**Product**
A zero-gravity spring balancer: it hangs over a workstation and carries a hand tool on a line, so that the tool feels weightless and stays where it is let go.

**Who needs it and why**
- Assembly fitters who lift the same screwdriver, riveter or grinder several hundred times a shift.
- Their arms tire, and tools laid on the bench get in the way or fall.

**Targets**
- Tools of 3 to 4.5 kg, set on site to suit the tool.
- Working travel of at least 1.1 m.
- The pull stays within 10% of the weight carried over that travel.
- Width up to 165 mm and depth up to 80 mm, so units can hang side by side.
- Retracted length up to 320 mm, from the bearing point of the overhead eye to that of the tool's eye.
- Mass up to 1.7 kg.
- Both attachments and the safety-chain point each hold 440 N at rest, ten times the heaviest tool.

**Use**
- Set from outside with a 6 mm hex key (ISO 2936), at no more than 30 N on a 90 mm arm. The setting holds when the key is let go.
- The line can be inspected and changed without opening the housing.
- The unit turns freely through 360° under its support.
- Attachments go on by hand and can't slip off when slack.

**Fits to**
- Overhead eye and tool eye: closed, of 10 mm round bar.
- Separate safety chain: shackle with a 10 mm pin.

**Environment**
- Indoors, 5 to 40 °C, dust and oil mist. No power or air at the station.

**Volume and making**
- 20,000 a year.
- We are a workshop-equipment maker with machining, presswork, welding, moulding, finishing and assembly, and regular suppliers of castings, forgings, springs, plastics, rubber, rope and standard parts.

---

**Loads taken from the brief**

Tools of 3 to 4.5 kg pull 29 to 44 N, and the hook set adds about 1 N. A spring balancer is least accurate at the ends of its range and travel, but room to spare at the top costs spring: for 5 kg and 1.3 m the unit would weigh 1.84 kg. So I rate this one for 2.5 to 4.5 kg and 1,100 mm. The attachments are sized for 440 N.

**Design decisions**

1. **A tapered drum levels the pull.** A spiral spring's torque rises as it winds.
   - On a plain drum of 52 mm radius, 1.1 m of rope takes 1,100/(2π × 52) = 3.4 turns. From 7.6 turns of preload the pull would rise by 44%.
   - A constant-force strip gives a level pull, but its width and thickness fix that pull, so it can't be set from 3 to 4.5 kg.
   - I let the rope's radius grow with the torque, from 41 mm by 5.4 mm a turn to 62.6 mm after four turns. At 7.6 turns of preload the pull is level: 0.204 × 7.6/0.041 = 38 N, and 0.204 × 11.6/0.0626 = 38 N.

2. **The spring is sized by stress, and it costs mass.** The strip is 0.61 × 30 mm and 3.7 m long, at 0.204 N m a turn. The top setting of 9.3 turns plus 3.5 turns of stroke gives 2.6 N m, and 6 × 2,610/(30 × 0.61²) = 1,400 MPa. That needs hard strip of about 2,000 MPa. The strip weighs 0.53 kg. Less steel storing the same energy would work at a higher stress, so the strip gets lighter only by storing less, most simply at a lower rating. For 5 kg and 1.3 m it would be wound 14.5 turns instead of 12.8 and weigh 0.53 × (14.5/12.8)² = 0.68 kg.

3. **The drum runs on ball bearings.** Friction in the pivot would be felt at every lift. Two 6001 bearings sit in the hub, one pressed in from each side against a circlip between them, which holds the drum both ways. The spring lies in a pocket behind them, inside the cone, so it adds little depth.

4. **The top hook stands off the axis.** The rope leaves 41 to 60 mm to one side. With the hook above the spindle, a 4.5 kg tool would tip the case by sin⁻¹[45 × 59.8/((45 + 17) × 122)] = 20.8°. With the hook 36.5 mm toward the rope, the sideways tip is about 5°. With the fore-and-aft tip I estimate 9° in all, so the rope's slot has a rounded lip.

5. **A ratchet holds the setting.** A worm drive would set the pull without steps, but it needs a worm, a wheel and their bearings. Four teeth on the spindle's head give steps of 0.25 × 0.204/0.041 = 1.2 N, so the setting is at most 0.6 N out, or 2% at 3 kg. The tooth presses the pawl with 2,600/12.5 = 208 N. That force passes 7 mm below the pawl's pivot and pulls the nose into the tooth, so the pawl spring only has to drop it there.

6. **The rope is guarded and has a stop at each end.** It is 3 mm wire rope; the drum's smallest winding diameter is 27 times that.
   - Ribs in the case stand 2 mm over the drum, too close for a slack rope to climb out.
   - A rubber buffer meets the case on both sides of the slot: the upper stop.
   - Past the stroke the rope rolls onto a round horn of the drum and stops it, an estimated full turn on and before the spring is solid. Wound 13.8 turns there, the spring gives 2.8 N m and sees 1,510 MPa.
   - The rope's terminal bears on two cast shoulders. With its plug slackened it slides back and comes out through a side window.

7. **The case is two aluminium castings.** A pressed-steel case would need its hook boss, chain lug, screw ears and pawl boss added as separate pieces. The front casting has them all in 3 mm walls. The rear cover carries the spindle's tail.

8. **Each hook suits its place.** The top hook is forged aluminium, 10.5 mm round. At 440 N its back sees 440 × 15.5/114 + 5 = 65 MPa, or about 85 MPa with the bend's curvature. The bottom hook is 5 mm C45 plate with a back 10.5 mm wide, at about 105 MPa on the same basis. Sprung latches close both.

**How the pieces are made at 20,000 a year**

- Case, cover and drum: die-cast A380. The case needs draft, windows that shut off between the die halves, and slides for boss and mouth. The drum's groove forms between two slides, so its flanks lean 12°.
- Spindle: turned from C45 with steps falling from the head; teeth and flats milled, socket broached, teeth hardened.
- Spring bush: pressed and sintered, with one outline for slot and flats.
- Power spring: hard strip, annealed only at the ends, where it is bent.
- Pawl and bottom hook: blanked and drilled; the DC01 pawl is case-hardened, the C45 hook hardened and tempered.
- Latches, spring cover and nameplate: stamped sheet.
- Top hook: drop forged, with a flat parting.
- Swivel shaft and pawl screw: cold headed.
- Collar: turned. Buffer: compression moulded in nitrile rubber, for the oil mist.
- Small springs: coiled from wire.
- Bought: rope, terminal, sleeve, thimble, bearings, clips, washers, rivets and the other screws.

**Order of assembly**

1. Rivet latches and springs to both hooks.
2. Put the washer on the swivel shaft and pass the shaft up through the case's boss; rivet on the top hook.
3. Fit circlip, bearings, bush and spring in the drum; grease the spring and screw on its cover. Seat the rope's terminal, tighten the plug and wind on the rope.
4. Put the spindle in from the front. Slide the drum on from behind, with the rope led out of the mouth, and turn it until the bush drops onto the flats.
5. Fit the rear cover, the spindle's clip and the nameplate.
6. Thread buffer and collar onto the rope; swage the eye round thimble and bottom hook.
7. Fit pawl spring, pawl and screw. Wind to mid setting and test.

**Check against the brief**

- Tools of 3 to 4.5 kg: met; rated 2.5 to 4.5 kg.
- Travel 1.1 m: met, 1.1 m.
- Pull within 10%: to be tested. At 3 kg I calculate 29.0 to 31.8 N for 30.4 N carried; with half a ratchet step that is 7%, before friction. At 4.5 kg it is 43.6 to 46.3 N for 45.1 N, or 5% with the half step. The spring has no range or travel to spare at the top, so it must also be tested at 4.5 kg and 1.1 m.
- Tool stays where it is let go: to be tested, since it relies on friction between the coils. At 3 kg this must hold up to 2 N at the ends of the travel, but it also adds to the pull in motion, where the 10% leaves it only 1 N. The ratchet needs finer steps to bring the two together, and the friction has to be measured before release.
- Width 165 mm: met, 148 mm. Depth 80 mm: met, 71 mm. Retracted length 320 mm: met, 288 mm.
- Mass 1.7 kg: **missed**. It is 1.69 kg before the drum's catch is added, and the front casting's 3 mm walls must lose more than the catch adds; whether they can is still to be checked.
- 440 N on the attachments: to be tested. The hooks see about 85 and 105 MPa and the top hook's cross rivet 440/(2 × 7.1) = 31 MPa, but the grip of the rope's swaged terminal isn't calculated. Chain lug: to be tested; it has 440/(2 × 3.2 × 6) = 11 MPa of tension beside the hole, plus bending over the loose pin.
- Key force 30 N: 1.90/0.09 = 21 N before friction with the rope in, but 2.61/0.09 = 29 N with it fully out, so the pull must be set with the rope in; to be tested.
- Setting holds without the key: met, every 90°.
- Line inspected without opening the housing: met, through the windows. Line changed: to be tested. The 7 mm terminal has to be tipped out past the window's edge with little room, and a new eye must be swaged on site. If the terminal catches, that edge must be cut back.
- Turns 360°: met, if the safety chain has slack for it.
- Eyes of 10 mm bar: met; the open latches leave about 12 mm at the top and 15 mm at the bottom. Shackle: to be tested. Its 10 mm pin fits the hole of at least 12.1 mm, but from the loaded pin's middle to the case's rim there is only 9.5 mm for the shackle's own eye; should it foul, the lug has to stand further out.
- Attachments stay on when slack: latches calculated to open at about 3 N; to be tested.
- Several hundred lifts a shift: spring and rope life to be tested.
- Dust and oil mist: to be tested. The case is open; only the spring has its own cover.
- 5 to 40 °C: met; the nitrile buffer, the part most sensitive to heat, stands about −20 to 100 °C. No power or air: met, the spring does all the work.

**Trade-offs, and what they still need**

- At 2.5 kg I calculate a pull of 23.1 to 27.7 N for 25.4 N carried. With half a ratchet step it strays 2.9 N, or 11%, at the ends of the stroke, so a tool may drift there. Finer ratchet steps would still leave 2.3 N for friction to hold, so the rating has to start at the brief's 3 kg.
- The buffer isn't made for a full recoil: a tool must never be unhooked with the rope out. Someone will do it, so the drum needs a centrifugal catch that stops it against the case when it runs too fast either way.
- Nothing arrests the drum if the power spring breaks. The tool then falls to the rope's end, and the safety chain holds only the case. The catch must stop this fall too, but not dead: tripped at 2 m/s, say, it needs 4.5 × 2²/(2 × (440 − 44)) = 0.023 m of rope to keep within the hooks' 440 N. Its tripping speed and the jolt on rope, hooks and case have to be worked out and tested.

The catch, the finer ratchet and the lighter front casting aren't in the model that follows yet. I won't release it without the catch, or above 1.7 kg.

design.py (build123d, millimetres) builds the pieces and their assembly, and ends with product, the parts list, where each made piece names the folder of its shop programs. Its other words: bodies: what moves as one, the first standing still; joins: how the copies of a body hold; joints: a tree, each at 0 in the pose drawn; holds_by: the pair that keeps a setting, or hand, or load; flexible: thin and springy; stops: copies that meet at the end of a range; couples: gears, screws, belts and cables; followers: pushed along until they touch; springs: their two ends; cables: drawn only; order: each copy with the way it comes from, and how far; show: about six seconds of the product at work; stands: false if it is held, hung or bolted down; mounted: what a wall, door or bench holds; along: threaded on before the wire is fixed; in_place: wound, tied or threaded where it sits; carries: the load of its use; yearly: how many are made in a year; spec: the ratings, loads, sizes and flows of such a product. Part 1 of 2:

FILE: design.py
"""Spring tool balancer, 2.5 to 4.5 kg, 1.1 m of travel, set by a ratchet."""
from math import acos, atan2, cos, degrees, hypot, pi, radians, sin, sqrt, tan

from build123d import *


# Case, drum and adjuster are built about the spindle: Z runs forward from the cover's seam, Y up.
WALL, DRAFT, CORE_DRAFT = 3, 1.5, 2
RIM_R, RIM_H, PARTING, BORE_R = 74, 14, 9, 71
FRONT_R, FRONT = 44, 54
EAR_CIRCLE, EAR_R, EAR_H, EAR_FOOT, EAR_BLEND, EAR_START, EARS = 76.5, 6, 15, 6, 4, 30, 3  # the foot in degrees to each side
LUG_AT, LUG_R, LUG_HOLE, LUG_FLARE = (22, 79.5), 10, 12.5, 18
WINDOW_X, WINDOW_TOP, WINDOW_SILL, WINDOW_RISE, WINDOW_R = 26, 6, -22, 17, 4
MOUTH_FRONT_X, MOUTH_REAR_X, MOUTH_END_R, MOUTH_FLOOR, MOUTH_PANEL, MOUTH_BEAD = -47.5, -73.3, 6, -43.5, (-40, -27), 0.6
SLOT_FRONT, SLOT_REAR, SLOT_OUTER, SLOT_INNER, SLOT_R, SLOT_LIP = 49, 4.9, 3.4, 5.3, 3.3, 0.8  # the sides are measured from the rope of a plumb case
KEEPERS, KEEPER_GAP = [(44, 2.5), (94, 2.5), (213, 15), (269, 2.5)], 2  # start and arc in degrees; gap to the drum
BOSS_X, BOSS_Z, BOSS_TOP, BOSS_R, BOSS_TAPER = -36.5, 30, 71.5, 11, 5.5
SWIVEL_SEAT, SWIVEL_POCKET = 55, 17
PAD_Y, PAD_SIZE, MARK_H, ARROW_R, ARROW_ENDS = -28.5, (41, 9), 0.5, 21, (37, 76)
HEAD_PAD_R, HEAD_PAD_H, SHROUD_R, SHROUD_H, SHROUD_GAP = 16, 0.8, (7.3, 8.8, 9.8), 3, (-35, 15)
COVER_FLANGE, COVER_EAR, COVER_DEPTH, COVER_WALL, COVER_FLAT_R, CLIP_ROOM_R = 3, 4.5, 7.5, 2, 58, 15
PLATE_D, PLATE_HOLE, PLATE_T = 100, 36, 0.5

ROPE_D, STROKE = 3, 1100
ROPE_R, ROPE_Z, LEAD, GROWTH = 41, 42.5, 7.2, 5.4  # where the rope leaves the drum; step and rise of the groove in a turn
GROOVE_W, FLANK, LAND, CREST = 3.3, 12, 1, 3.6  # land and cone stand so far outside the rope's middle
GROOVE_TURNS, ROPE_TURNS = (-0.2, 4.2), 4.15
DRUM_BACK, DRUM_FRONT, DRUM_R, RECESS_R, RECESS_Z = 2, 47, 66.5, 32, 45
POCKET_R, POCKET_BACK, POCKET_FLOOR, RING_FLOOR, DRUM_WALL, HUB_D, RIBS = 46.5, -1.5, 29, 20, 2.5, 35, 6
LIP_AT, LIP_R, LIP_T, LIP_L, NICHE_R = 60, 46, 3.6, 16, 50.2  # the lip of the pocket's wall that the spring is hooked over
ANCHOR_R, ANCHOR_Z, SHOULDER_X, HORN_X, HORN_R, DIVE_X, DIVE_R = 55.5, 11.5, 2.5, -11, 8, -31, 20
TERMINAL_D, TERMINAL_L, PLUG_D, PLUG_L = 7, 10, 4, 6
BEARING_BORE, BEARING_D, BEARING_W, BEARING_RING, BEARING_Z = 12, 28, 8, 17.1, 29.3  # ISO 15 size 6001
SEAT_D, SEAT_LEAD, CIRCLIP_D, CIRCLIP_T, CIRCLIP_GROOVE_W = BEARING_D - 0.015, 0.6, 29.4, 1.2, 1.3  # a DIN 472 ring between the bearings holds the drum both ways
LID_D, LID_T, LID_SCREW_R, LID_SCREW_START = 113, 0.6, 52, 30
STRIP_T, STRIP_W, STRIP_TAB, STRIP_TAIL, COILS, COIL_PITCH, PRELOAD_TURNS = 0.61, 30, 3, 4, 23, 1.22, 9.3
BUSH_D, BUSH_NOSE, BUSH_BACK, BUSH_SLOT = 20, 16.5, POCKET_BACK - LID_T, (2, 2.8)

HEAD_D, HEAD_BACK, TOOTH_Z, HEAD_FRONT, TEETH, TOOTH_ROOT, TOOTH_FACE, TOOTH_R = 28, 55.1, 58.2, 62, 4, 9.5, 0.5, 1.5
KEY_AF, KEY_DEPTH, KEY_PILOT, KEY_MOUTH = 6, 8, 11, 9  # socket for a 6 mm hex key, ISO 2936
JOURNAL_D, TAIL_D, FLATS, PLAY, END_PLAY, CENTRE_HOLE = 15, 8, 9, 0.1, 0.3, 2
CLIP_GROOVE, CLIP_D, CLIP_T, CLIP_Z, SPINDLE_END = 6, 12, 0.7, -5.9, -8.1  # DIN 6799
PAWL_AT, PAWL_R, PAWL_T, PAWL_TAIL_R = (-15.5, 19.5), 7.5, 3, 2.3
PAWL_BOSS, PAWL_SEAT, PAWL_PAD, PAWL_HOLE = 10.8, 58.8, (22, 2), 7.8
SCREW_HEAD, SCREW_TOP, SCREW_SHOULDER, SCREW_D, SCREW_L = 11.3, 3.75, 7.5, 5, 8
PAWL_WIRE, PAWL_COIL_R, PAWL_PITCH, PAWL_ANCHOR, PAWL_TANG = 0.8, 6.5, 0.9, (9.5, -20), (10, 165.5)  # tangs by radius and angle

# The hooks are built flat, Y up, about the socket's foot and the eye.
SOCKET_D, SOCKET_H, SOCKET_R, SOCKET_GAP, CROSS_Y = 15.5, 13, 3, 0.2, 5
HOOK_D, HOOK_TIP_D, BOWL_Y, BOWL_R, NECK_LEAN, NOSE_R, TIP_LEAN, TIP_L = 10.5, 3.2, 39.5, 15.5, 48, 13.5, 22, 19
SHAFT_D, SHAFT_HEAD, SHAFT_IN, WASHER = 8, (13, 2.5), 10, (8.4, 16, 1.6)
RIVET_D, RIVET_HOLE, SHAFT_HOLE = 3, 3.2, SHAFT_D + 0.2
TOP_PIVOT, TOP_LUG_R, TOP_LUG_T, TOP_LUG_RISE = (10.8, 12.5), 3.2, 2.6, 32
TOP_LATCH_T, TOP_LATCH_WEB, TOP_LATCH_H = 0.8, 4.8, 20.7
TOP_LATCH_W = 13.5
LATCH_WIRE, LATCH_COIL_R, LATCH_PITCH, LATCH_COILS, LATCH_SET = 0.8, 3.1, 0.82, 4, 45  # set in degrees, for 3 N at the latch's tip
LATCH_LEGS = (7.5, 119.3), (15, 76.8)  # radius and angle of the bridge on the lug and of the ends on the latch
BUFFER_D, BUFFER_H, BUFFER_CROWN, BUFFER_R, BUFFER_GRIP = 25, 20, 10, 4, 0.975
COLLAR_D, COLLAR_H, COLLAR_BORE, COLLAR_TOP, ROPE_HOLE, TAIL_HOLE = 20, 21, 15, 2.5, 4, 3.5
SLEEVE_SIZE, SLEEVE_L, ROPE_PAIR, ROPE_TAIL = (9.1, 5.8), 11, 3.3, 2  # ferrule size 3, EN 13411-3; the tail stands out of it
EYE_DROP, THIMBLE_R, THIMBLE_W, THIMBLE_T, EYE_LEAN, EYE_TILT, EYE_TURN = 46.5, 6, 5.2, 0.8, 18, 4, 5
SNAP_DROP, SNAP_TURN, SNAP_T, SNAP_EYE, SNAP_EYE_R = 58.4, -65, 5, 13.5, 11
SNAP_BOWL_Y, SNAP_BOWL_R, SNAP_BOTTOM, SNAP_TIP_X = -53.5, 10, -74, 11
SNAP_PIVOT, SNAP_LATCH_T, SNAP_LATCH_W, SNAP_LATCH_HOLE = (4.5, -12.5), 1, 8, (-6.5, -20)
SNAP_SEAT, SNAP_SPRING_D, SNAP_WIRE, SNAP_COILS, SNAP_SET = (-3, -22), 5.6, 0.6, 7.5, 5.5  # set in mm, for 3 N at the latch's tip

SLOPE = GROWTH / LEAD
LEAN, CORE_LEAN = tan(radians(DRAFT)), tan(radians(CORE_DRAFT))
CIRCLIP_Z, BEARING_FRONT = BEARING_Z + BEARING_W, BEARING_Z + 2 * BEARING_W + CIRCLIP_T
CIRCLIP_GROOVE_Z = CIRCLIP_Z + (CIRCLIP_T - CIRCLIP_GROOVE_W) / 2
MOUTH_SLOPE = (MOUTH_FRONT_X - MOUTH_REAR_X) / (FRONT - PARTING)
PLUG_X, PLUG_TOP = SHOULDER_X + PLUG_D / 2 + 0.5, ANCHOR_R + TERMINAL_D / 2 + PLUG_L
STROKE_TURNS = (sqrt(ROPE_R**2 + GROWTH * STROKE / pi) - ROPE_R) / GROWTH
HANG = SNAP_DROP - SNAP_BOTTOM - MOUTH_FLOOR  # the spindle above the lowest point
SHAFT_L = BOSS_TOP + SOCKET_GAP + SHAFT_IN - SWIVEL_SEAT + WASHER[2]
SLEEVE_TOP = BUFFER_CROWN + COLLAR_TOP
SNAP_SPRING_L = SNAP_TIP_X - SNAP_LATCH_T - SNAP_SEAT[0]
PAWL_ANCHOR_AT = Vector(PAWL_AT) + Vector(PAWL_ANCHOR[0], 0).rotate(Axis.Z, PAWL_ANCHOR[1])
STRIP_R, TAB_R, LOOP_R = (BUSH_D + STRIP_T) / 2 + 0.05, 2.5 * STRIP_T, (LIP_T + STRIP_T) / 2 + 0.02
*COIL_RADII, PACK_R = [STRIP_R + k * COIL_PITCH / 2 for k in range(2 * COILS + 1)]
STRIP_ARCS = [(TAB_R, 90), *[(r, 180) for r in COIL_RADII], ((PACK_R + LIP_R - LOOP_R) / 2, 180), (LIP_R - LOOP_R, LIP_AT)]  # radius and angle, from the tab to the hook
STRIP_START, STRIP_Z = (STRIP_R - STRIP_TAB, -TAB_R), (POCKET_BACK + POCKET_FLOOR - STRIP_W) / 2

# Outlines of the flat pieces, about their pivots: corners (x, y, radius).
NOSE = Vector(TOOTH_FACE, TOOTH_ROOT) - Vector(PAWL_AT)
PAWL_OUTLINE = [(NOSE.X, NOSE.Y, TOOTH_R + 0.1), (NOSE.X, NOSE.Y + 4.7, 1.5), (0.5, 10.3, PAWL_R), (-5.6, 6.1, 1.5), (-16.5, 11.4, PAWL_TAIL_R), (-7.6, 0.6, 3), (-7.4, -6.6, 6.5)]
TOP_CHEEK = [(TOP_LATCH_WEB, -3.5), (TOP_LATCH_WEB, TOP_LATCH_H), (1, TOP_LATCH_H, 0.6), (-4.2, -3.5, 3.3)]
SNAP_OUTLINE = [(-SNAP_EYE_R, SNAP_EYE_R, SNAP_EYE_R - 0.01), (-SNAP_EYE_R, -17, 20), (-20.5, -43, 30), (-20.5, SNAP_BOTTOM, 19.5), (18, SNAP_BOTTOM, 18.9), (18, -40.5, 4), (SNAP_TIP_X, -40.5, 2),
                (SNAP_TIP_X, -48, 10), (SNAP_BOWL_R, SNAP_BOWL_Y - SNAP_BOWL_R, 9.3), (-SNAP_BOWL_R, SNAP_BOWL_Y - SNAP_BOWL_R, 9.9), (-SNAP_BOWL_R, -47, 20), (-7, -37, 10), (2, SNAP_SEAT[1] - 3, 1),
                (SNAP_SEAT[0], SNAP_SEAT[1] - 3, 0.5), (SNAP_SEAT[0], SNAP_SEAT[1] + 3, 0.5), (6, SNAP_SEAT[1] + 3, 2), (9, -14, 4), (9, -7, 4), (SNAP_EYE_R, -3, 6), (SNAP_EYE_R, SNAP_EYE_R, SNAP_EYE_R - 0.01)]
SNAP_WEB = SNAP_TIP_X - SNAP_PIVOT[0]
SNAP_CHEEK = [(SNAP_WEB, -31), (SNAP_WEB, 4), (-1.5, 4, 3), (-18.5, -26.5, 2), (-5, -26.5, 4), (2, -31, 2)]

LOW = (Align.CENTER, Align.CENTER, Align.MIN)
HIGH = (Align.CENTER, Align.CENTER, Align.MAX)


def polar(r, angle):
    return Vector(r * cos(radians(angle)), r * sin(radians(angle)))


def rounded(corners):
    """A face from corners (x, y) or (x, y, radius)."""
    with BuildSketch(mode=Mode.PRIVATE) as face:
        with BuildLine():
            FilletPolyline([c[:2] for c in corners], radius=[(*c, 0)[2] for c in corners], close=True)
        make_face()
    return face.sketch


def turned(corners):
    """A solid about Z from corners (r, z) or (r, z, radius)."""
    with BuildPart(mode=Mode.PRIVATE) as solid:
        with BuildSketch(Plane.XZ):
            add(rounded(corners))
        revolve(axis=Axis.Z)
    return solid.part


def drilled(d, depth):
    """A blind hole from the origin up Z, with the drill's point."""
    return turned([(0, 0), (d / 2, 0), (d / 2, depth), (0, depth + 0.3 * d)])


def ear(r):
    """A screw ear on +X, with a round tip and a blend into the rim on each side."""
    foot, root = polar(RIM_R - 0.3, EAR_FOOT), polar(RIM_R - 2, 2 * EAR_FOOT)
    reach = foot - Vector(EAR_CIRCLE, 0)
    apex = EAR_CIRCLE + r / cos(atan2(reach.Y, reach.X) - acos(r / reach.length))
    return rounded([(apex, 0, r), (foot.X, foot.Y, EAR_BLEND), (root.X, root.Y), (root.X, -root.Y), (foot.X, -foot.Y, EAR_BLEND)])


def ribs(start, end, z, height, width):
    """A star of drafted ribs between two radii, standing on a floor at z; their roots are rounded."""
    foot, tip, sign = width / 2, width / 2 - abs(height) * CORE_LEAN, height / abs(height)
    half = [(foot + 1.5, z - sign), (foot + 1.5, z), (foot, z, 0.8), (tip, z + height, 0.4)]
    with BuildPart(mode=Mode.PRIVATE) as rib:
        with BuildSketch(Plane.YZ.offset(start)):
            add(rounded([*half, *[(-y, *rest) for y, *rest in reversed(half)]]))
        extrude(amount=end - start)
    with BuildPart(mode=Mode.PRIVATE) as star:
        with PolarLocations(0, RIBS):
            add(rib.part)
    return star.part


def wire(path, d):
    with BuildPart(mode=Mode.PRIVATE) as solid:
        with BuildSketch(Plane(path @ 0, z_dir=path % 0)):
            Circle(d / 2)
        sweep(path=path)
    return solid.part


# ---- case ----
def rope_x(z):
    """Where the rope hangs when it leaves the drum at depth z."""
    return -ROPE_R - SLOPE * (ROPE_Z - z)


def crest_r(z):
    """The radius of the drum's cone at depth z."""
    return CREST - rope_x(z)


def mouth_x(z):
    return MOUTH_REAR_X + MOUTH_SLOPE * (z - PARTING)


def mouth_outline(inset):
    """The mouth from below; its round end is widest at the parting."""
    back, shift = PARTING - MOUTH_END_R + inset, inset * hypot(1, MOUTH_SLOPE)
    return rounded([(0, back), (0, FRONT), (MOUTH_FRONT_X + shift, FRONT), (mouth_x(back) + shift, back, MOUTH_END_R - inset)])


def buffer_room(wall):
    """The scoop for the buffer's shoulder, or with a wall its bulge inside the case"""
    r = BUFFER_D / 2 + 0.4 + wall
    scoop = turned([(0, wall), (0, -BUFFER_H), (r + 0.6, -BUFFER_H), (r, wall, BUFFER_R + wall)])
    return Plane((-ROPE_R, MOUTH_FLOOR, ROPE_Z), x_dir=(-1, 0, 0), z_dir=(0, 1, 0)) * scoop


def case_room():
    """The hollow of the case: the drum's cone, and the pockets over the mouth and under the swivel."""
    inner, knee, rib = FRONT - WALL, RIM_H - 0.5, DRUM_R + KEEPER_GAP
    over = lambda z: crest_r(z) + KEEPER_GAP * hypot(1, SLOPE)
    with BuildPart(mode=Mode.PRIVATE) as floor_pocket:
        with BuildSketch():
            add(rounded([(-BORE_R, MOUTH_FLOOR + 2.5), (-10, MOUTH_FLOOR + 2.5), (-10, WINDOW_SILL + 3), (-BORE_R, WINDOW_SILL + 3)]))
            Circle(BORE_R - 0.6, mode=Mode.INTERSECT)
        extrude(amount=inner, taper=1)
        split(bisect_by=Plane((MOUTH_FRONT_X + WALL + 1, 0, FRONT), z_dir=(1, 0, -MOUTH_SLOPE)))
    with BuildPart(mode=Mode.PRIVATE) as web_pocket:
        with BuildSketch():
            with Locations((BOSS_X + 1, BORE_R - 15)):
                RectangleRounded(SWIVEL_POCKET + 3, 30, 2)
            Circle(BORE_R - 0.2, mode=Mode.INTERSECT)
        extrude(amount=BOSS_Z - WASHER[1] / 2, taper=CORE_DRAFT)
    with BuildPart(mode=Mode.PRIVATE) as room:
        add(turned([(0, 0), (BORE_R, 0), (BORE_R - RIM_H * CORE_LEAN, knee, 3), (FRONT_R - 1.5, inner, 1.5), (11.3, inner, 1), (11, BEARING_FRONT + 1), (0, BEARING_FRONT + 1)]))
        for start, arc in KEEPERS:  # ribs over the turns keep a slack rope in its groove; the wide one backs the slot's lip
            with BuildSketch(Plane.XZ.rotated((0, 0, start))):
                Polygon((RIM_R, 3), (RIM_R, FRONT), (over(FRONT), FRONT), (rib, FRONT - (rib - over(FRONT)) / SLOPE), (rib + 0.4, 3), align=None)
            revolve(axis=Axis.Z, revolution_arc=arc, mode=Mode.SUBTRACT)
        with Locations((*PAWL_AT, inner)):  # pad that stiffens the wall under the pawl
            Cone(PAWL_PAD[0] / 2 - 1, PAWL_PAD[0] / 2, PAWL_PAD[1], align=HIGH, mode=Mode.SUBTRACT)
        add(floor_pocket.part)
        add(buffer_room(2), mode=Mode.SUBTRACT)
        half = SWIVEL_POCKET / 2
        with BuildSketch(Plane((BOSS_X, SWIVEL_SEAT, BOSS_Z + half), x_dir=(1, 0, 0), z_dir=(0, -1, -0.01))):
            add(rounded([(-half - 0.8, -BOSS_Z - half - 1), (half + 0.8, -BOSS_Z - half - 1), (half, 0, half - 0.5), (-half, 0, half - 0.5)]))
        extrude(amount=35, dir=(0, -1, 0))
        add(web_pocket.part)
    return room.part


def mouth_slot():
    """The long slot in which the rope travels along the drum, with a round lip. The hanging case tips up to 9 degrees; at 2.5 to 4.5 kg the rope stays clear of it."""
    def outline(grow):
        outer, inner = ((side + grow) * hypot(1, SLOPE) for side in (SLOT_OUTER, SLOT_INNER))
        front, rear, r = SLOT_FRONT + grow, SLOT_REAR - grow, SLOT_R + grow
        return rounded([(rope_x(front) - outer, front, r), (rope_x(rear) - outer, rear, r), (rope_x(rear) + inner, rear, r), (rope_x(front) + inner, front, r)])

    with BuildPart(mode=Mode.PRIVATE) as slot:
        with BuildSketch(Plane.XZ.offset(-MOUTH_FLOOR)):
            add(outline(SLOT_LIP))
        extrude(amount=10, taper=-DRAFT)
        with BuildSketch(Plane.XZ.offset(-MOUTH_FLOOR)):
            add(outline(0))
        extrude(amount=MOUTH_FLOOR - WINDOW_SILL - 10, taper=DRAFT)
        fillet(slot.faces().filter_by(Axis.Y).sort_by(Axis.Y)[1].inner_wires()[0].edges(), SLOT_LIP - 0.05)
    return slot.part


def case_shell():
    """The case as it is cast, before its holes."""
    boss = Plane((BOSS_X, BOSS_TOP, BOSS_Z), x_dir=(0, 0, -1), z_dir=(0, 1, 0))
    with BuildPart(mode=Mode.PRIVATE) as mouth:
        with BuildSketch(Plane.XZ.offset(-MOUTH_FLOOR)):
            add(mouth_outline(0))
        extrude(amount=MOUTH_FLOOR - WINDOW_SILL - 2)
        split(bisect_by=Plane((0, WINDOW_SILL, FRONT), z_dir=(0, -1, -LEAN)))
        with BuildSketch(Plane.XZ.offset(-MOUTH_PANEL[0])):  # sunk panel between two beads
            Rectangle(RIM_R + 5, FRONT - 3.5, align=(Align.MAX, Align.MIN))
            add(mouth_outline(MOUTH_BEAD), mode=Mode.SUBTRACT)
        extrude(amount=MOUTH_PANEL[0] - MOUTH_PANEL[1], mode=Mode.SUBTRACT)
    with BuildPart(mode=Mode.PRIVATE) as windows:
        far = RIM_R + 10
        top = WINDOW_TOP + (far - WINDOW_X) * tan(radians(WINDOW_RISE))
        with BuildSketch(Plane.XY.offset(FRONT)):
            add(rounded([(-WINDOW_X, WINDOW_SILL, WINDOW_R + 1), (-WINDOW_X, WINDOW_TOP, WINDOW_R + 1), (-far, top), (-far, WINDOW_SILL)]))
            add(rounded([(WINDOW_X, -far), (far, -far), (far, top), (WINDOW_X, WINDOW_TOP, WINDOW_R + 1)]))
        extrude(amount=PARTING - FRONT, taper=DRAFT)
        fillet(windows.edges().group_by(Axis.Z)[0], WINDOW_R - 1)
    with BuildPart(mode=Mode.PRIVATE) as web:  # ties the hook boss back to the rim
        with BuildSketch(Plane.XY.offset(PARTING)):
            with Locations((BOSS_X, BOSS_TOP - 20)):
                Trapezoid(2 * (BOSS_R + 40 * tan(radians(BOSS_TAPER))) - 1, 40, 90 - BOSS_TAPER)
        extrude(amount=BOSS_Z - PARTING)
        Cylinder(RIM_R - 0.3, FRONT, align=LOW, mode=Mode.INTERSECT)
    with BuildPart(mode=Mode.PRIVATE) as shroud:  # round the pawl's spring, with a gap for its leg
        bore, crown, base = SHROUD_R
        with BuildSketch(Plane.XZ):
            add(rounded([(bore, 0), (base, 0), (crown, SHROUD_H, 0.8), (bore + 0.1, SHROUD_H)]))
        revolve(axis=Axis.Z, revolution_arc=360 + SHROUD_GAP[0] - SHROUD_GAP[1])
    with BuildPart(mode=Mode.PRIVATE) as case:
        add(turned([(0, 0), (RIM_R - PARTING * LEAN, 0), (RIM_R, PARTING), (RIM_R - (RIM_H - PARTING) * LEAN, RIM_H, 4), (FRONT_R, FRONT), (0, FRONT)]))
        with Locations(boss):
            add(turned([(0, 0), (0, -55), (BOSS_R + 55 * tan(radians(BOSS_TAPER)), -55), (BOSS_R, 0, 1.5)]))
        fillet(case.edges(Select.NEW), 3)
        add(web.part)
        with BuildSketch(Plane.XY.offset(PARTING)) as ears:
            with PolarLocations(0, EARS, EAR_START):
                add(ear(EAR_R))
        extrude(amount=EAR_H - PARTING, taper=DRAFT)
        extrude(ears.sketch, amount=-PARTING, taper=DRAFT)
        with BuildSketch(Plane.XY.offset(PARTING)):  # safety lug, for a shackle
            apex = LUG_R / sin(radians(LUG_FLARE))
            foot = (apex + 2 * LUG_R) * tan(radians(LUG_FLARE))
            with Locations(LUG_AT):
                add(rounded([(0, apex, LUG_R), (-foot, -2 * LUG_R), (foot, -2 * LUG_R)]))
        extrude(amount=EAR_H - PARTING, taper=3)
        with Locations((*LUG_AT, PARTING)):
            Cone(LUG_HOLE / 2 - 0.2, LUG_HOLE / 2 + 0.2, EAR_H - PARTING, align=LOW, mode=Mode.SUBTRACT)
        add(windows.part, mode=Mode.SUBTRACT)
        add(mouth.part)
        fillet(case.edges().group_by(Axis.Z)[-1], 0.8)
        add(case_room(), mode=Mode.SUBTRACT)
        add(mouth_slot(), mode=Mode.SUBTRACT)
        add(buffer_room(0), mode=Mode.SUBTRACT)
        with Locations((0, 0, FRONT)):
            Cone(HEAD_PAD_R, HEAD_PAD_R - HEAD_PAD_H, HEAD_PAD_H, align=LOW)
        with Locations((*PAWL_AT, FRONT)):
            Cone(PAWL_BOSS / 2 + 0.2, PAWL_BOSS / 2, PAWL_SEAT - FRONT, align=LOW)
            add(shroud.part, rotation=(0, 0, SHROUD_GAP[1]))
        with BuildSketch(Plane.XY.offset(FRONT)):  # number pad, and the signs by which the pull is set
            with Locations((0, PAD_Y)):
                SlotOverall(*PAD_SIZE)
            with Locations((8.5, 28.5), (25.5, 17.5)):
                SlotOverall(6, 1)
            with Locations((25.5, 17.5)):
                SlotOverall(6, 1, rotation=90)
            SlotArc(CenterArc((0, 0), ARROW_R, ARROW_ENDS[0], ARROW_ENDS[1] - ARROW_ENDS[0], mode=Mode.PRIVATE), 1)
            with Locations(*[Location(polar(ARROW_R, end), end + way) for end, way in zip(ARROW_ENDS, (-90, 90))]):
                RegularPolygon(2, 3)
        extrude(amount=MARK_H)
    return case.part


def make_case():
    with BuildPart() as case:
        add(case_shell())
        Hole(JOURNAL_D / 2)
        with PolarLocations(EAR_CIRCLE, EARS, EAR_START):
            Hole(4 / 2)  # M4
        with Locations((*PAWL_AT, PAWL_SEAT)):
            CounterSinkHole(SCREW_D / 2, SCREW_D / 2 + 0.15, counter_sink_angle=90)  # M5
        with Locations(PAWL_ANCHOR_AT):
            Hole(1 / 2)
        with Locations(Plane((BOSS_X, BOSS_TOP, BOSS_Z), z_dir=(0, 1, 0))):
            Cylinder(SHAFT_HOLE / 2, BOSS_TOP - SWIVEL_SEAT, align=HIGH, mode=Mode.SUBTRACT)
    return case.part


def cover_blank():
    """The cover as it is cast, before its holes. Dish, spigot, ribs and boss"""
    spigot, inside, boss, hub = BORE_R - 0.25, COVER_WALL - COVER_DEPTH, BUSH_BACK - END_PLAY, CLIP_Z + END_PLAY + COVER_WALL
    with BuildPart(mode=Mode.PRIVATE) as cover:
        add(turned([(0, CLIP_Z + END_PLAY), (CLIP_ROOM_R, CLIP_Z + END_PLAY, 1), (CLIP_ROOM_R + 1, -COVER_DEPTH, 1), (COVER_FLAT_R, -COVER_DEPTH, 3), (spigot - 4, -COVER_FLANGE, 3), (RIM_R - 0.4, -COVER_FLANGE, 1.5),
                    (RIM_R - 0.2, 0), (spigot, 0), (spigot - 0.2, 2, 0.5), (spigot - 2.5, 2, 0.5), (spigot - 2.8, 0, 1), (COVER_FLAT_R - 0.5, inside, 3), (CLIP_ROOM_R + 3.5, inside, 1), (CLIP_ROOM_R + 3, hub, 1),
                    (BUSH_D / 2, hub), (BUSH_D / 2 - 0.7, boss), (0, boss)]))
        with BuildSketch():
            with PolarLocations(0, EARS, EAR_START):
                add(ear(EAR_R - 0.2))
        extrude(amount=-COVER_EAR, taper=3)
        add(ribs(CLIP_ROOM_R + 2, LID_SCREW_R, inside, 1.6, 2.4) & turned([(0, inside - 0.5), (LID_SCREW_R - 3, inside - 0.5), (LID_SCREW_R - 12, hub), (0, hub)]))
    return cover.part


def make_rear_cover():
    with BuildPart() as cover:
        add(cover_blank())
        Hole(TAIL_D / 2)
        with PolarLocations(EAR_CIRCLE, EARS, EAR_START):
            Hole(4.5 / 2)
    return cover.part


def make_nameplate():
    with BuildPart() as plate:
        Cylinder(PLATE_D / 2, PLATE_T, align=LOW)
        Hole(PLATE_HOLE / 2)
    return plate.part


# ---- drum and power spring ----
def groove_at(turns):
    """Radius and depth of the rope's middle, so many turns behind the point where it leaves the drum."""
    return ROPE_R + GROWTH * turns, ROPE_Z - LEAD * turns


def spiral(start, end):
    """The rope's middle between two numbers of turns, in half turns."""
    marks = [start, *[k / 2 + 0.1 for k in range(-2, 9) if start < k / 2 + 0.1 < end], end]
    halves = []
    for a, b in zip(marks, marks[1:]):
        r, z = groove_at(a)
        helix = Edge.make_helix(hypot(LEAD, GROWTH), LEAD * (b - a), r, angle=degrees(atan2(GROWTH, LEAD)))
        halves.append(Pos(0, 0, z) * Rot(0, 0, 180 - 360 * a) * Rot(180, 0, 0) * helix)
    return Wire(halves)


def drum_outside():
    """The cone with its spiral groove: a round floor, leaning flanks, and a land in front of the rope."""
    flank = lambda out: GROOVE_W / 2 / cos(radians(FLANK)) + (out + (ROPE_D - GROOVE_W) / 2) * tan(radians(FLANK))
    knee, floor, step = ROPE_Z - (DRUM_R - 0.3 - ROPE_R - CREST) / SLOPE, -ROPE_D / 2, LEAD - flank(CREST + 4) - 0.1
    section = rounded([(floor, -flank(floor), GROOVE_W / 2 - 0.01), (CREST + 4, -flank(CREST + 4)), (LAND + 0.4, step), (LAND, step), (LAND, flank(LAND)), (floor, flank(floor), GROOVE_W / 2 - 0.01)])
    path, out = spiral(*GROOVE_TURNS), polar(1, 180 - 360 * GROOVE_TURNS[0])
    with BuildPart(mode=Mode.PRIVATE) as drum:
        add(turned([(0, POCKET_BACK), (LID_D / 2 + 1, POCKET_BACK), (LID_D / 2 + 1, DRUM_BACK), (DRUM_R, DRUM_BACK), (crest_r(knee), knee), (crest_r(DRUM_FRONT), DRUM_FRONT), (RECESS_R, DRUM_FRONT), (RECESS_R - 1, RECESS_Z, 1),
                    (HUB_D / 2 + 0.3, RECESS_Z, 0.8), (HUB_D / 2, DRUM_FRONT), (0, DRUM_FRONT)]))
        add(Solid.sweep((Plane(path @ 0, x_dir=out, z_dir=out.cross(Vector(0, 0, 1))) * section).face(), path, is_frenet=True), mode=Mode.SUBTRACT)
    return drum.part


def rope_anchor():
    """The rope dives over a round floor and passes a slot, against whose shoulders its terminal bears. Pulled past its stroke it rolls onto a horn.
    The plug only sets the terminal on its seat. With it slack, the terminal slides back and leaves by the wide way, so the rope is changed through the window"""
    slot, wide, leave = ROPE_D / 2 + 0.5, TERMINAL_D / 2 + 0.5, 180 - 360 * ROPE_TURNS
    floor, rim = polar(groove_at(ROPE_TURNS)[0] - slot, leave + 2), polar(DRUM_R + 4, leave + 2)
    start, end = SHOULDER_X - (ANCHOR_Z + ROPE_D - DRUM_BACK) * CORE_LEAN, SHOULDER_X + TERMINAL_L + 1.5
    room = lambda x, half: rounded([(x, ANCHOR_R - half, 0.5), (end, ANCHOR_R - half, 1), (end, ANCHOR_R + half, 1), (x, ANCHOR_R + half, 0.5)])
    with BuildPart(mode=Mode.PRIVATE) as anchor:
        for outline, depth in ((rounded([(rim.X, rim.Y), (floor.X, floor.Y), (DIVE_X, ANCHOR_R - slot, DIVE_R), (PLUG_X, ANCHOR_R - slot), (PLUG_X, ANCHOR_R + slot),
                                         (HORN_X, ANCHOR_R + slot, HORN_R), (HORN_X, DRUM_R + 4)]), groove_at(ROPE_TURNS)[1] + GROOVE_W / 2),
                               (room(start, wide), ANCHOR_Z + TERMINAL_D / 2 + 0.2), (room(2 * HORN_X, wide), ANCHOR_Z - TERMINAL_D / 2 - 0.5)):
            with BuildSketch(Plane.XY.offset(DRUM_BACK)):
                add(outline)
            extrude(amount=depth - DRUM_BACK, taper=CORE_DRAFT)
    return anchor.part


def drum_hollow():
    """Spring pocket with its lip, coring between the ribs, and the rope's anchor"""
    inner = lambda z: ROPE_R - 4.5 + SLOPE * (ROPE_Z - z)
    front, ring, depth = RECESS_Z - DRUM_WALL, POCKET_R + DRUM_WALL, POCKET_FLOOR - POCKET_BACK
    at_lip = lambda z: Plane.XY.offset(z).rotated((0, 0, LIP_AT))
    with BuildPart(mode=Mode.PRIVATE) as hollow:
        add(turned([(HUB_D / 2, POCKET_FLOOR), (POCKET_R, POCKET_FLOOR), (inner(front), front, 1), (HUB_D / 2 + 0.6, front, 1)]))
        add(turned([(ring + 0.7, POCKET_BACK), (DRUM_R - 3, POCKET_BACK), (DRUM_R - 3, DRUM_BACK), (inner(7), 7, 2), (inner(RING_FLOOR), RING_FLOOR, 0.8), (ring + 1.4, RING_FLOOR, 0.8)]))
        add(ribs(HUB_D / 2 - 2, POCKET_R + 1, front, POCKET_FLOOR - front + 0.2, 3), mode=Mode.SUBTRACT)
        with BuildSketch(Plane.XY.offset(RING_FLOOR)):
            with PolarLocations(LID_SCREW_R - 0.5, 3, LID_SCREW_START):
                SlotOverall(10, 7.5)
        extrude(amount=POCKET_BACK - RING_FLOOR, taper=CORE_DRAFT, mode=Mode.SUBTRACT)
        with BuildSketch(Plane.XY.offset(RING_FLOOR)):  # the anchor's block, the terminal's inner shoulder and seat, and the shelf under the diving rope
            with Locations((SHOULDER_X, ANCHOR_R + 5.5)):
                Rectangle(31, 13)
            with Locations((SHOULDER_X + 0.5, ANCHOR_R - 4)):
                Rectangle(7, 14)
            add(rounded([(DIVE_X - 11, ANCHOR_R - 3), (DIVE_X - 7, ANCHOR_R - 10, 1.5), (DIVE_X + 7, ANCHOR_R - 5.5, 1.5), (DIVE_X + 7, ANCHOR_R + 8)]))
        extrude(amount=DRUM_BACK - RING_FLOOR, taper=CORE_DRAFT, mode=Mode.SUBTRACT)
        add(rope_anchor())
        add(turned([(0, POCKET_BACK), (POCKET_R + 0.9, POCKET_BACK), (POCKET_R, POCKET_FLOOR), (0, POCKET_FLOOR)]))
        for out, z, gap in ((NICHE_R, POCKET_FLOOR, 1.5), (NICHE_R + 1.8, RING_FLOOR - 1, 2)):  # niche for the spring's hook
            with BuildSketch(at_lip(z)):
                add(rounded([(POCKET_R - gap, -STRIP_TAIL - gap), (out, -STRIP_TAIL - gap, 0.6), (out, LOOP_R + gap, 0.6), (POCKET_R - gap, LOOP_R + gap)]))
            extrude(amount=POCKET_BACK - z, taper=-1)
        with BuildSketch(at_lip(POCKET_FLOOR + 3)):
            with Locations((LIP_R, -LIP_L / 2)):
                SlotCenterToCenter(LIP_L, LIP_T + 0.1, rotation=90)
        extrude(amount=-depth - 3, taper=1, mode=Mode.SUBTRACT)
    return hollow.part


def make_drum():
    with BuildPart() as drum:
        add(drum_outside())
        add(drum_hollow(), mode=Mode.SUBTRACT)
        seat = SEAT_D / 2
        add(turned([(0, POCKET_FLOOR), (seat + SEAT_LEAD / 2, POCKET_FLOOR), (seat, POCKET_FLOOR + SEAT_LEAD), (seat, DRUM_FRONT - SEAT_LEAD), (seat + SEAT_LEAD / 2, DRUM_FRONT), (0, DRUM_FRONT)]), mode=Mode.SUBTRACT)
        with Locations((0, 0, CIRCLIP_GROOVE_Z)):
            Cylinder(CIRCLIP_D / 2, CIRCLIP_GROOVE_W, align=LOW, mode=Mode.SUBTRACT)
        with Locations((0, 0, POCKET_BACK)), PolarLocations(LID_SCREW_R, 3, LID_SCREW_START):
            add(drilled(3, 7), mode=Mode.SUBTRACT)  # M3
            add(drilled(2.5, 9), mode=Mode.SUBTRACT)
        with Locations((PLUG_X, ANCHOR_R, ANCHOR_Z)):
            Cylinder(PLUG_D / 2, DRUM_R - ANCHOR_R, rotation=(-90, 0, 0), align=LOW, mode=Mode.SUBTRACT)  # M4
    return drum.part


def make_spring_cover():
    with BuildPart() as lid:
        Cylinder(LID_D / 2, LID_T, align=LOW)
        Hole(BUSH_D / 2 + 0.5)
        with PolarLocations(LID_SCREW_R, 3, LID_SCREW_START):
            Hole(3.4 / 2)
    return lid.part


def make_power_spring():
    """Hard, texture-rolled strip of 2000 MPa, drawn as wound for 4.5 kg: 0.204 N m a turn, and 1400 MPa at the end of the stroke, about 3 turns before it is solid.
    The pull is level at 3.7 kg; with half a ratchet step it strays 2 N each way at 4.5 kg and 3 N at 2.5 kg."""
    with BuildPart() as spring:
        with BuildLine() as path:
            edge = Line(STRIP_START, (STRIP_R - TAB_R, -TAB_R))
            for radius, angle in [*STRIP_ARCS, (LOOP_R, -180)]:
                edge = JernArc(edge @ 1, edge % 1, radius, angle)
            PolarLine(edge @ 1, STRIP_TAIL, LIP_AT + 90)
        with BuildSketch(Plane.YZ.offset(STRIP_START[0])):
            with Locations((-TAB_R, STRIP_W / 2)):
                Rectangle(STRIP_T, STRIP_W)
        sweep(path=path.line)
    return spring.part


def make_spring_bush():
    with BuildPart() as bush:
        add(turned([(0, BUSH_BACK), (BUSH_D / 2, BUSH_BACK), (BUSH_D / 2, BEARING_Z - 0.7), (BUSH_NOSE / 2 + 0.1, BEARING_Z - 0.7), (BUSH_NOSE / 2, BEARING_Z - 0.1), (0, BEARING_Z - 0.1)]))
        with BuildSketch(Plane.XY.offset(BUSH_BACK)):
            Circle(BEARING_BORE / 2 + 0.12)
            Rectangle(FLATS + 0.25, BUSH_D, mode=Mode.INTERSECT)
            flank, floor, out = STRIP_T / 2 - TAB_R, BUSH_D / 2 - BUSH_SLOT[1], STRIP_R - STRIP_T / 2 - 0.1
            add(rounded([(floor, flank, 0.3), (floor, flank - BUSH_SLOT[0], 0.3), (BUSH_D, flank - BUSH_SLOT[0]), (BUSH_D, 1), (out + 0.2, 1), (out - 0.1, flank, TAB_R - 0.2)]))
        extrude(amount=BEARING_Z - BUSH_BACK, mode=Mode.SUBTRACT)
    return bush.part


# ---- adjuster ----
def make_spindle():
    head, journal, seat, tail = HEAD_D / 2, (JOURNAL_D - PLAY) / 2, (BEARING_BORE - 0.02) / 2, (TAIL_D - PLAY) / 2
    pilot = KEY_AF / 2
    with BuildPart() as spindle:
        add(turned([(0, SPINDLE_END + CENTRE_HOLE), (CENTRE_HOLE * tan(radians(30)), SPINDLE_END), (tail - 0.5, SPINDLE_END), (tail, SPINDLE_END + 0.5), (tail, CLIP_Z - CLIP_T - 0.05), (CLIP_GROOVE / 2, CLIP_Z - CLIP_T - 0.05), (CLIP_GROOVE / 2, CLIP_Z),
                    (tail, CLIP_Z), (tail, BUSH_BACK + 0.5), (seat - 0.5, BUSH_BACK + 0.5), (seat, BUSH_BACK + 1), (seat, BEARING_FRONT), (journal, BEARING_FRONT), (journal, HEAD_BACK),
                    (head, HEAD_BACK), (head, HEAD_FRONT), (KEY_MOUTH / 2, HEAD_FRONT), (pilot, HEAD_FRONT - (KEY_MOUTH - KEY_AF) / 2), (pilot, HEAD_FRONT - KEY_PILOT),
                    (0, HEAD_FRONT - KEY_PILOT - pilot * tan(radians(20)))]))
        with BuildSketch(Plane.XY.offset(TOOTH_Z)):
            with PolarLocations(0, TEETH):
                add(rounded([(TOOTH_FACE, TOOTH_ROOT, TOOTH_R), (TOOTH_FACE, head + 1), (-head, head + 1), (-head, TOOTH_ROOT)]))
        extrude(amount=HEAD_FRONT - TOOTH_Z, mode=Mode.SUBTRACT)
        with BuildSketch(Plane.XY.offset(HEAD_FRONT)):
            RegularPolygon(KEY_AF / 2 + 0.03, 6, major_radius=False)
        extrude(amount=-KEY_DEPTH, mode=Mode.SUBTRACT)
        with Locations((0, 0, BEARING_Z)), PolarLocations(FLATS / 2 + 2, 2):
            Box(4, BEARING_BORE, BEARING_Z - BUSH_BACK, align=HIGH, mode=Mode.SUBTRACT)
    return spindle.part


def make_pawl():
    with BuildPart() as pawl:
        extrude(rounded(PAWL_OUTLINE), amount=PAWL_T)
        with Locations((0, 0, PAWL_T)):
            CounterSinkHole(PAWL_HOLE / 2, SCREW_HEAD / 2, counter_sink_angle=90)
    return pawl.part


def cross(length=6, width=1.2):
    """The corners of a cross recess."""
    return [Vector(p).rotate(Axis.Z, 90 * k) for k in range(4) for p in ((length / 2, -width / 2), (length / 2, width / 2), (width / 2, width / 2))]


def make_pawl_screw():
    top, head, shoulder = SCREW_TOP, SCREW_HEAD / 2, SCREW_SHOULDER / 2
    with BuildPart() as screw:
        add(turned([(0, -SCREW_L), (SCREW_D / 2 - 0.5, -SCREW_L), (SCREW_D / 2, 0.5 - SCREW_L), (SCREW_D / 2, -0.8), (SCREW_D / 2 - 0.25, -0.8), (SCREW_D / 2 - 0.25, 0), (shoulder, 0), (shoulder, top - 0.3 - head + shoulder), (head, top - 0.3), (head, top), (0, top)]))
        with BuildSketch(Plane.XY.offset(top)):
            Polygon(*cross(), align=None)
        extrude(amount=-2.2, mode=Mode.SUBTRACT)
    return screw.part


def torsion_path(coil_r, pitch, turns, first, last):
    """A right-hand coil on z = 0 with a straight leg to each of two points, given by radius and angle."""
    start = first[1] + degrees(acos(coil_r / first[0]))
    wrap = (last[1] - degrees(acos(coil_r / last[0])) - start) % 360 + 360 * turns
    coil = Rot(0, 0, start) * Edge.make_helix(pitch, pitch * wrap / 360, coil_r)
    return polar(*first), coil, polar(*last) + Vector(0, 0, (coil @ 1).Z), wrap


def make_pawl_spring():
    first, coil, last, _ = torsion_path(PAWL_COIL_R, PAWL_PITCH, 3, PAWL_ANCHOR, PAWL_TANG)
    with BuildLine() as path:
        FilletPolyline(first - Vector(0, 0, 3.5), first, coil @ 0, radius=1.5 * PAWL_WIRE)
        add(coil)
        FilletPolyline(coil @ 1, last, last + Vector(0, 0, 3.5), radius=1.5 * PAWL_WIRE)
    return wire(path.wire(), PAWL_WIRE)


# ---- top hook ----
def hook_blank():
    """The top hook as it is forged."""
    start = Vector(0, BOWL_Y) + polar(BOWL_R, 180 + NECK_LEAN)
    with BuildLine(mode=Mode.PRIVATE) as spine:
        FilletPolyline((0, SOCKET_H - 3), (0, start.Y + start.X / tan(radians(NECK_LEAN))), start, radius=12)
        bowl = JernArc(start, polar(1, 90 + NECK_LEAN), BOWL_R, -90 - NECK_LEAN)
        nose = JernArc(bowl @ 1, bowl % 1, NOSE_R, TIP_LEAN - 90)
        PolarLine(nose @ 1, TIP_L, TIP_LEAN - 90)
    path, count = spine.wire(), 24
    taper = (nose.length + TIP_L + 4) / path.length
    with BuildPart(mode=Mode.PRIVATE) as hook:
        for t in (k / count for k in range(count + 1)):
            with BuildSketch(Plane(path @ t, x_dir=(0, 0, 1), z_dir=path % t)):
                Circle(min(HOOK_D, HOOK_TIP_D + (HOOK_D - HOOK_TIP_D) * (1 - t) / taper) / 2)
        loft()
        fillet(hook.faces().filter_by(GeomType.PLANE).sort_by(SortBy.AREA)[0].edges(), 1.2)
        with Locations(Plane((0, 0, 0), x_dir=(0, 0, 1), z_dir=(0, 1, 0))):
            add(turned([(0, -0.5), (SOCKET_D / 2, 0.5, 0.8), (SOCKET_D / 2, SOCKET_H, SOCKET_R), (0, SOCKET_H + 1)]))
        with BuildSketch():  # lug for the latch
            apex = Vector(TOP_PIVOT) + Vector(TOP_LUG_R / tan(radians(TOP_LUG_RISE / 2)), -TOP_LUG_R)
            add(rounded([(0, apex.Y), (apex.X, apex.Y, TOP_LUG_R), (0, apex.Y + apex.X * tan(radians(TOP_LUG_RISE)))]))
        extrude(amount=TOP_LUG_T / 2, taper=5, both=True)
    return hook.part


def make_top_hook():
    with BuildPart() as hook:
        add(hook_blank())
        with Locations(Plane((0, -1, 0), z_dir=(0, 1, 0))):
            add(drilled(SHAFT_HOLE, SHAFT_IN + 1.5), mode=Mode.SUBTRACT)
        with Locations((0, CROSS_Y), TOP_PIVOT):
            Hole(RIVET_HOLE / 2)
    return hook.part


def make_swivel_shaft():
    r, (head, height) = SHAFT_D / 2, SHAFT_HEAD
    with BuildPart() as shaft:
        add(turned([(0, -height), (head / 2, -height, 0.8), (head / 2, 0, 0.3), (r, 0, 0.2), (r, SHAFT_L - 0.5), (r - 0.5, SHAFT_L), (0, SHAFT_L)]))
        with Locations(Plane.XZ * Pos(0, SHAFT_L - SHAFT_IN + CROSS_Y)):
            Hole(RIVET_HOLE / 2)
    return shaft.part


def latch(cheek, web, width, t, holes):
    """A strip folded to a U about its pivot: two cheeks of that outline, and the web's outer face at x = web."""
    with BuildPart(mode=Mode.PRIVATE) as folded:
        with BuildSketch(Plane.XZ):
            with Locations((web, 0)):
                RectangleRounded(80, width, 2 * t, align=(Align.MAX, Align.CENTER))
            with Locations((web - t, 0)):
                RectangleRounded(80, width - 2 * t, t, align=(Align.MAX, Align.CENTER), mode=Mode.SUBTRACT)
        extrude(amount=50, both=True)
        extrude(rounded(cheek), amount=width, both=True, mode=Mode.INTERSECT)
        with Locations(*holes):
            Hole(RIVET_HOLE / 2)
    return folded.part


def make_top_latch():
    return latch(TOP_CHEEK, TOP_LATCH_WEB, TOP_LATCH_W, TOP_LATCH_T, [(0, 0)])


def make_top_latch_spring():
    bridge, coil, end, _ = torsion_path(LATCH_COIL_R, LATCH_PITCH, LATCH_COILS, *LATCH_LEGS)
    gap = TOP_LUG_T / 2 + LATCH_WIRE / 2 + 0.1
    with BuildPart() as spring:
        with BuildLine(mode=Mode.PRIVATE) as path:
            FilletPolyline(bridge - Vector(0, 0, gap), bridge, coil @ 0, radius=1.5 * LATCH_WIRE)
            add(coil)
            Line(coil @ 1, end)
        add(Pos(0, 0, gap) * wire(path.wire(), LATCH_WIRE))
        mirror(about=Plane.XY)
    return spring.part


# ---- rope set: the eye's pieces hang from the buffer's top ----
def make_buffer():
    r, socket, hole = BUFFER_D / 2, BUFFER_GRIP * COLLAR_D / 2, BUFFER_GRIP * ROPE_D / 2
    return turned([(hole, 0), (hole, -BUFFER_CROWN), (socket, -BUFFER_CROWN), (socket, -BUFFER_H), (r, -BUFFER_H, 2), (r, 0, BUFFER_R)])


def make_collar():
    r, bore, hole = COLLAR_D / 2, COLLAR_BORE / 2, ROPE_HOLE / 2
    with BuildPart() as collar:
        add(turned([(hole, 0), (hole, -COLLAR_TOP), (bore, -COLLAR_TOP), (bore, -COLLAR_H), (r - 0.4, -COLLAR_H), (r, 0.4 - COLLAR_H), (r, -0.4), (r - 0.4, 0)]))
        with Locations((ROPE_PAIR, 0)):  # for the rope's tail
            Hole(TAIL_HOLE / 2)
    return collar.part


def make_bottom_hook():
    """Blanked from plate; the rounding of its edges is left to the tumbler"""
    with BuildPart() as hook:
        extrude(rounded(SNAP_OUTLINE), amount=SNAP_T / 2, both=True)
        Hole(SNAP_EYE / 2)
        with Locations(SNAP_PIVOT):
            Hole(RIVET_HOLE / 2)
    return hook.part


def make_bottom_latch():
    return latch(SNAP_CHEEK, SNAP_WEB, SNAP_LATCH_W, SNAP_LATCH_T, [(0, 0), SNAP_LATCH_HOLE])


def make_bottom_latch_spring():
    return tube(SNAP_SPRING_D - 2 * SNAP_WIRE, SNAP_SPRING_D, SNAP_SPRING_L)


# ---- bought parts ----
def tube(bore, d, length):
    with BuildPart(mode=Mode.PRIVATE) as part:
        Cylinder(d / 2, length, align=LOW)
        Hole(bore / 2)
    return part.part


def make_rope():
    """The turns on the drum, and the end that dives to the terminal."""
    with BuildLine() as path:
        turn = spiral(0, ROPE_TURNS)
        add(turn)
        dive = Spline(turn @ 1, (DIVE_X + 8, ANCHOR_R, ANCHOR_Z), tangents=(turn % 1, (1, 0, 0)))
        Line(dive @ 1, (SHOULDER_X + TERMINAL_L, ANCHOR_R, ANCHOR_Z))
    return wire(path.wire(), ROPE_D)


def make_rope_eye():
    r = THIMBLE_R + THIMBLE_T + ROPE_D / 2
    first, last = 180 - EYE_LEAN - EYE_TILT, EYE_LEAN - EYE_TILT  # where the legs leave the thimble
    side = lambda angle: (polar(r, angle).X, polar(r, angle).Y - EYE_DROP)
    leg = lambda angle, x: (x, side(angle)[1] + (side(angle)[0] - x) / tan(radians(angle)))
    with BuildLine(Plane.XZ) as path:
        FilletPolyline((0, 0), leg(first, 0), side(first), radius=4)
        CenterArc((0, -EYE_DROP), r, first, 360 + last - first)
        FilletPolyline(side(last), leg(last, ROPE_PAIR), (ROPE_PAIR, ROPE_TAIL - SLEEVE_TOP), radius=4)
    return wire(path.wire(), ROPE_D)


def make_thimble():
    side, leg = polar(THIMBLE_R, EYE_LEAN), THIMBLE_R / tan(radians(EYE_LEAN)) - 1
    with BuildPart() as thimble:
        with BuildLine(Plane.XZ) as path:
            tip = side + polar(leg, 90 + EYE_LEAN)
            Line((-tip.X, tip.Y), (-side.X, side.Y))
            CenterArc((0, 0), THIMBLE_R, 180 - EYE_LEAN, 180 + 2 * EYE_LEAN)
            Line((side.X, side.Y), (tip.X, tip.Y))
        with BuildSketch(Plane((tip.X, 0, tip.Y), x_dir=(side.X, 0, side.Y), z_dir=(-side.Y, 0, side.X))):
            with Locations((THIMBLE_T + ROPE_D / 2, 0)):
                Circle(THIMBLE_T + ROPE_D / 2)
                Circle(ROPE_D / 2, mode=Mode.SUBTRACT)
            Rectangle(2 * THIMBLE_T + ROPE_D + 1, THIMBLE_W, mode=Mode.INTERSECT)
        sweep(path=path.wire())
    return thimble.part


def make_sleeve():
    with BuildPart() as sleeve:
        with BuildSketch():
            SlotOverall(*SLEEVE_SIZE)
            with GridLocations(ROPE_PAIR, 0, 2, 1):
                Circle(ROPE_D / 2, mode=Mode.SUBTRACT)
        extrude(amount=-SLEEVE_L)
    return sleeve.part


def make_pan_screw(d, length, head, height):
    with BuildPart() as screw:
        add(turned([(0, -length), (0.4 * d, -length), (d / 2, 0.1 * d - length), (d / 2, 0), (head / 2, 0), (head / 2, height, 0.55 * height), (0, height)]))
        with BuildSketch(Plane.XY.offset(height)):
            Polygon(*cross(d, d / 4), align=None)
        extrude(amount=-0.6 * height, mode=Mode.SUBTRACT)
    return screw.part


def make_button_screw():
    with BuildPart() as screw:
        add(turned([(0, -6), (1.2, -6), (1.5, -5.7), (1.5, 0), (2.85, 0), (2.85, 0.3), (2, 1.65, 1.5), (0, 1.65)]))
        with BuildSketch(Plane.XY.offset(1.65)):
            RegularPolygon(1, 6, major_radius=False)
        extrude(amount=-1, mode=Mode.SUBTRACT)
    return screw.part


def make_plug():
    with BuildPart() as plug:
        add(turned([(0, -PLUG_L), (PLUG_D / 2 - 0.5, -PLUG_L), (PLUG_D / 2, 0.5 - PLUG_L), (PLUG_D / 2, 0), (0, 0)]))
        with BuildSketch():
            RegularPolygon(PLUG_D / 4, 6, major_radius=False)
        extrude(amount=-3, mode=Mode.SUBTRACT)
    return plug.part


def make_rivet(grip):
    r, head, height = RIVET_D / 2, 2.6, 1.8
    return turned([(0, -grip - height), (head, -grip - height, 1.75), (head, -grip), (r, -grip), (r, 0), (head, 0), (head, height, 1.75), (0, height)])


def make_clip():
    with BuildPart() as clip:
        with BuildSketch():
            Circle(CLIP_D / 2)
            Circle(CLIP_GROOVE / 2, mode=Mode.SUBTRACT)
            Polygon((0, -2.6), (1.5, -2.6), (CLIP_D / 2, -3), (CLIP_D / 2, 3), (1.5, 2.6), (0, 2.6), align=None, mode=Mode.SUBTRACT)
        extrude(amount=CLIP_T)
    return clip.part

def make_circlip():
    with BuildPart() as circlip:
        with BuildSketch():
            Circle(CIRCLIP_D / 2)
            Circle(CIRCLIP_D / 2 - 2.9, mode=Mode.SUBTRACT)
            with Locations((CIRCLIP_D / 2, 0)):
                Rectangle(10, 4, mode=Mode.SUBTRACT)
            with PolarLocations(CIRCLIP_D / 2 - 2.5, 2, -21, 42, endpoint=True):
                Circle(2.3)
                Circle(1, mode=Mode.SUBTRACT)
        extrude(amount=CIRCLIP_T)
    return circlip.part


if __name__ == "__main__":
    UPRIGHT = Rot(90, 0, 0)
    axis = Pos(0, 0, HANG) * UPRIGHT
    swivel = Pos(BOSS_X, -BOSS_Z, HANG)
    top = swivel * Pos(0, 0, BOSS_TOP + SOCKET_GAP) * UPRIGHT
    top_pivot, pawl = top * Pos(*TOP_PIVOT), axis * Pos(*PAWL_AT)
    eye = Pos(-ROPE_R, -ROPE_Z, HANG + MOUTH_FLOOR) * Rot(0, 0, EYE_TURN)
    snap = eye * Pos(0, 0, -SNAP_DROP) * Rot(0, 0, SNAP_TURN - EYE_TURN) * UPRIGHT
    snap_pivot = snap * Pos(*SNAP_PIVOT)
    ears = [axis * p * Rot(180, 0, 0) for p in PolarLocations(EAR_CIRCLE, EARS, EAR_START)]
    lid_screws = [axis * p * Pos(0, 0, POCKET_BACK - LID_T) * Rot(180, 0, 0) for p in PolarLocations(LID_SCREW_R, 3, LID_SCREW_START)]
    bearings = [axis * Pos(0, 0, z) for z in (BEARING_Z, CIRCLIP_Z + CIRCLIP_T)]
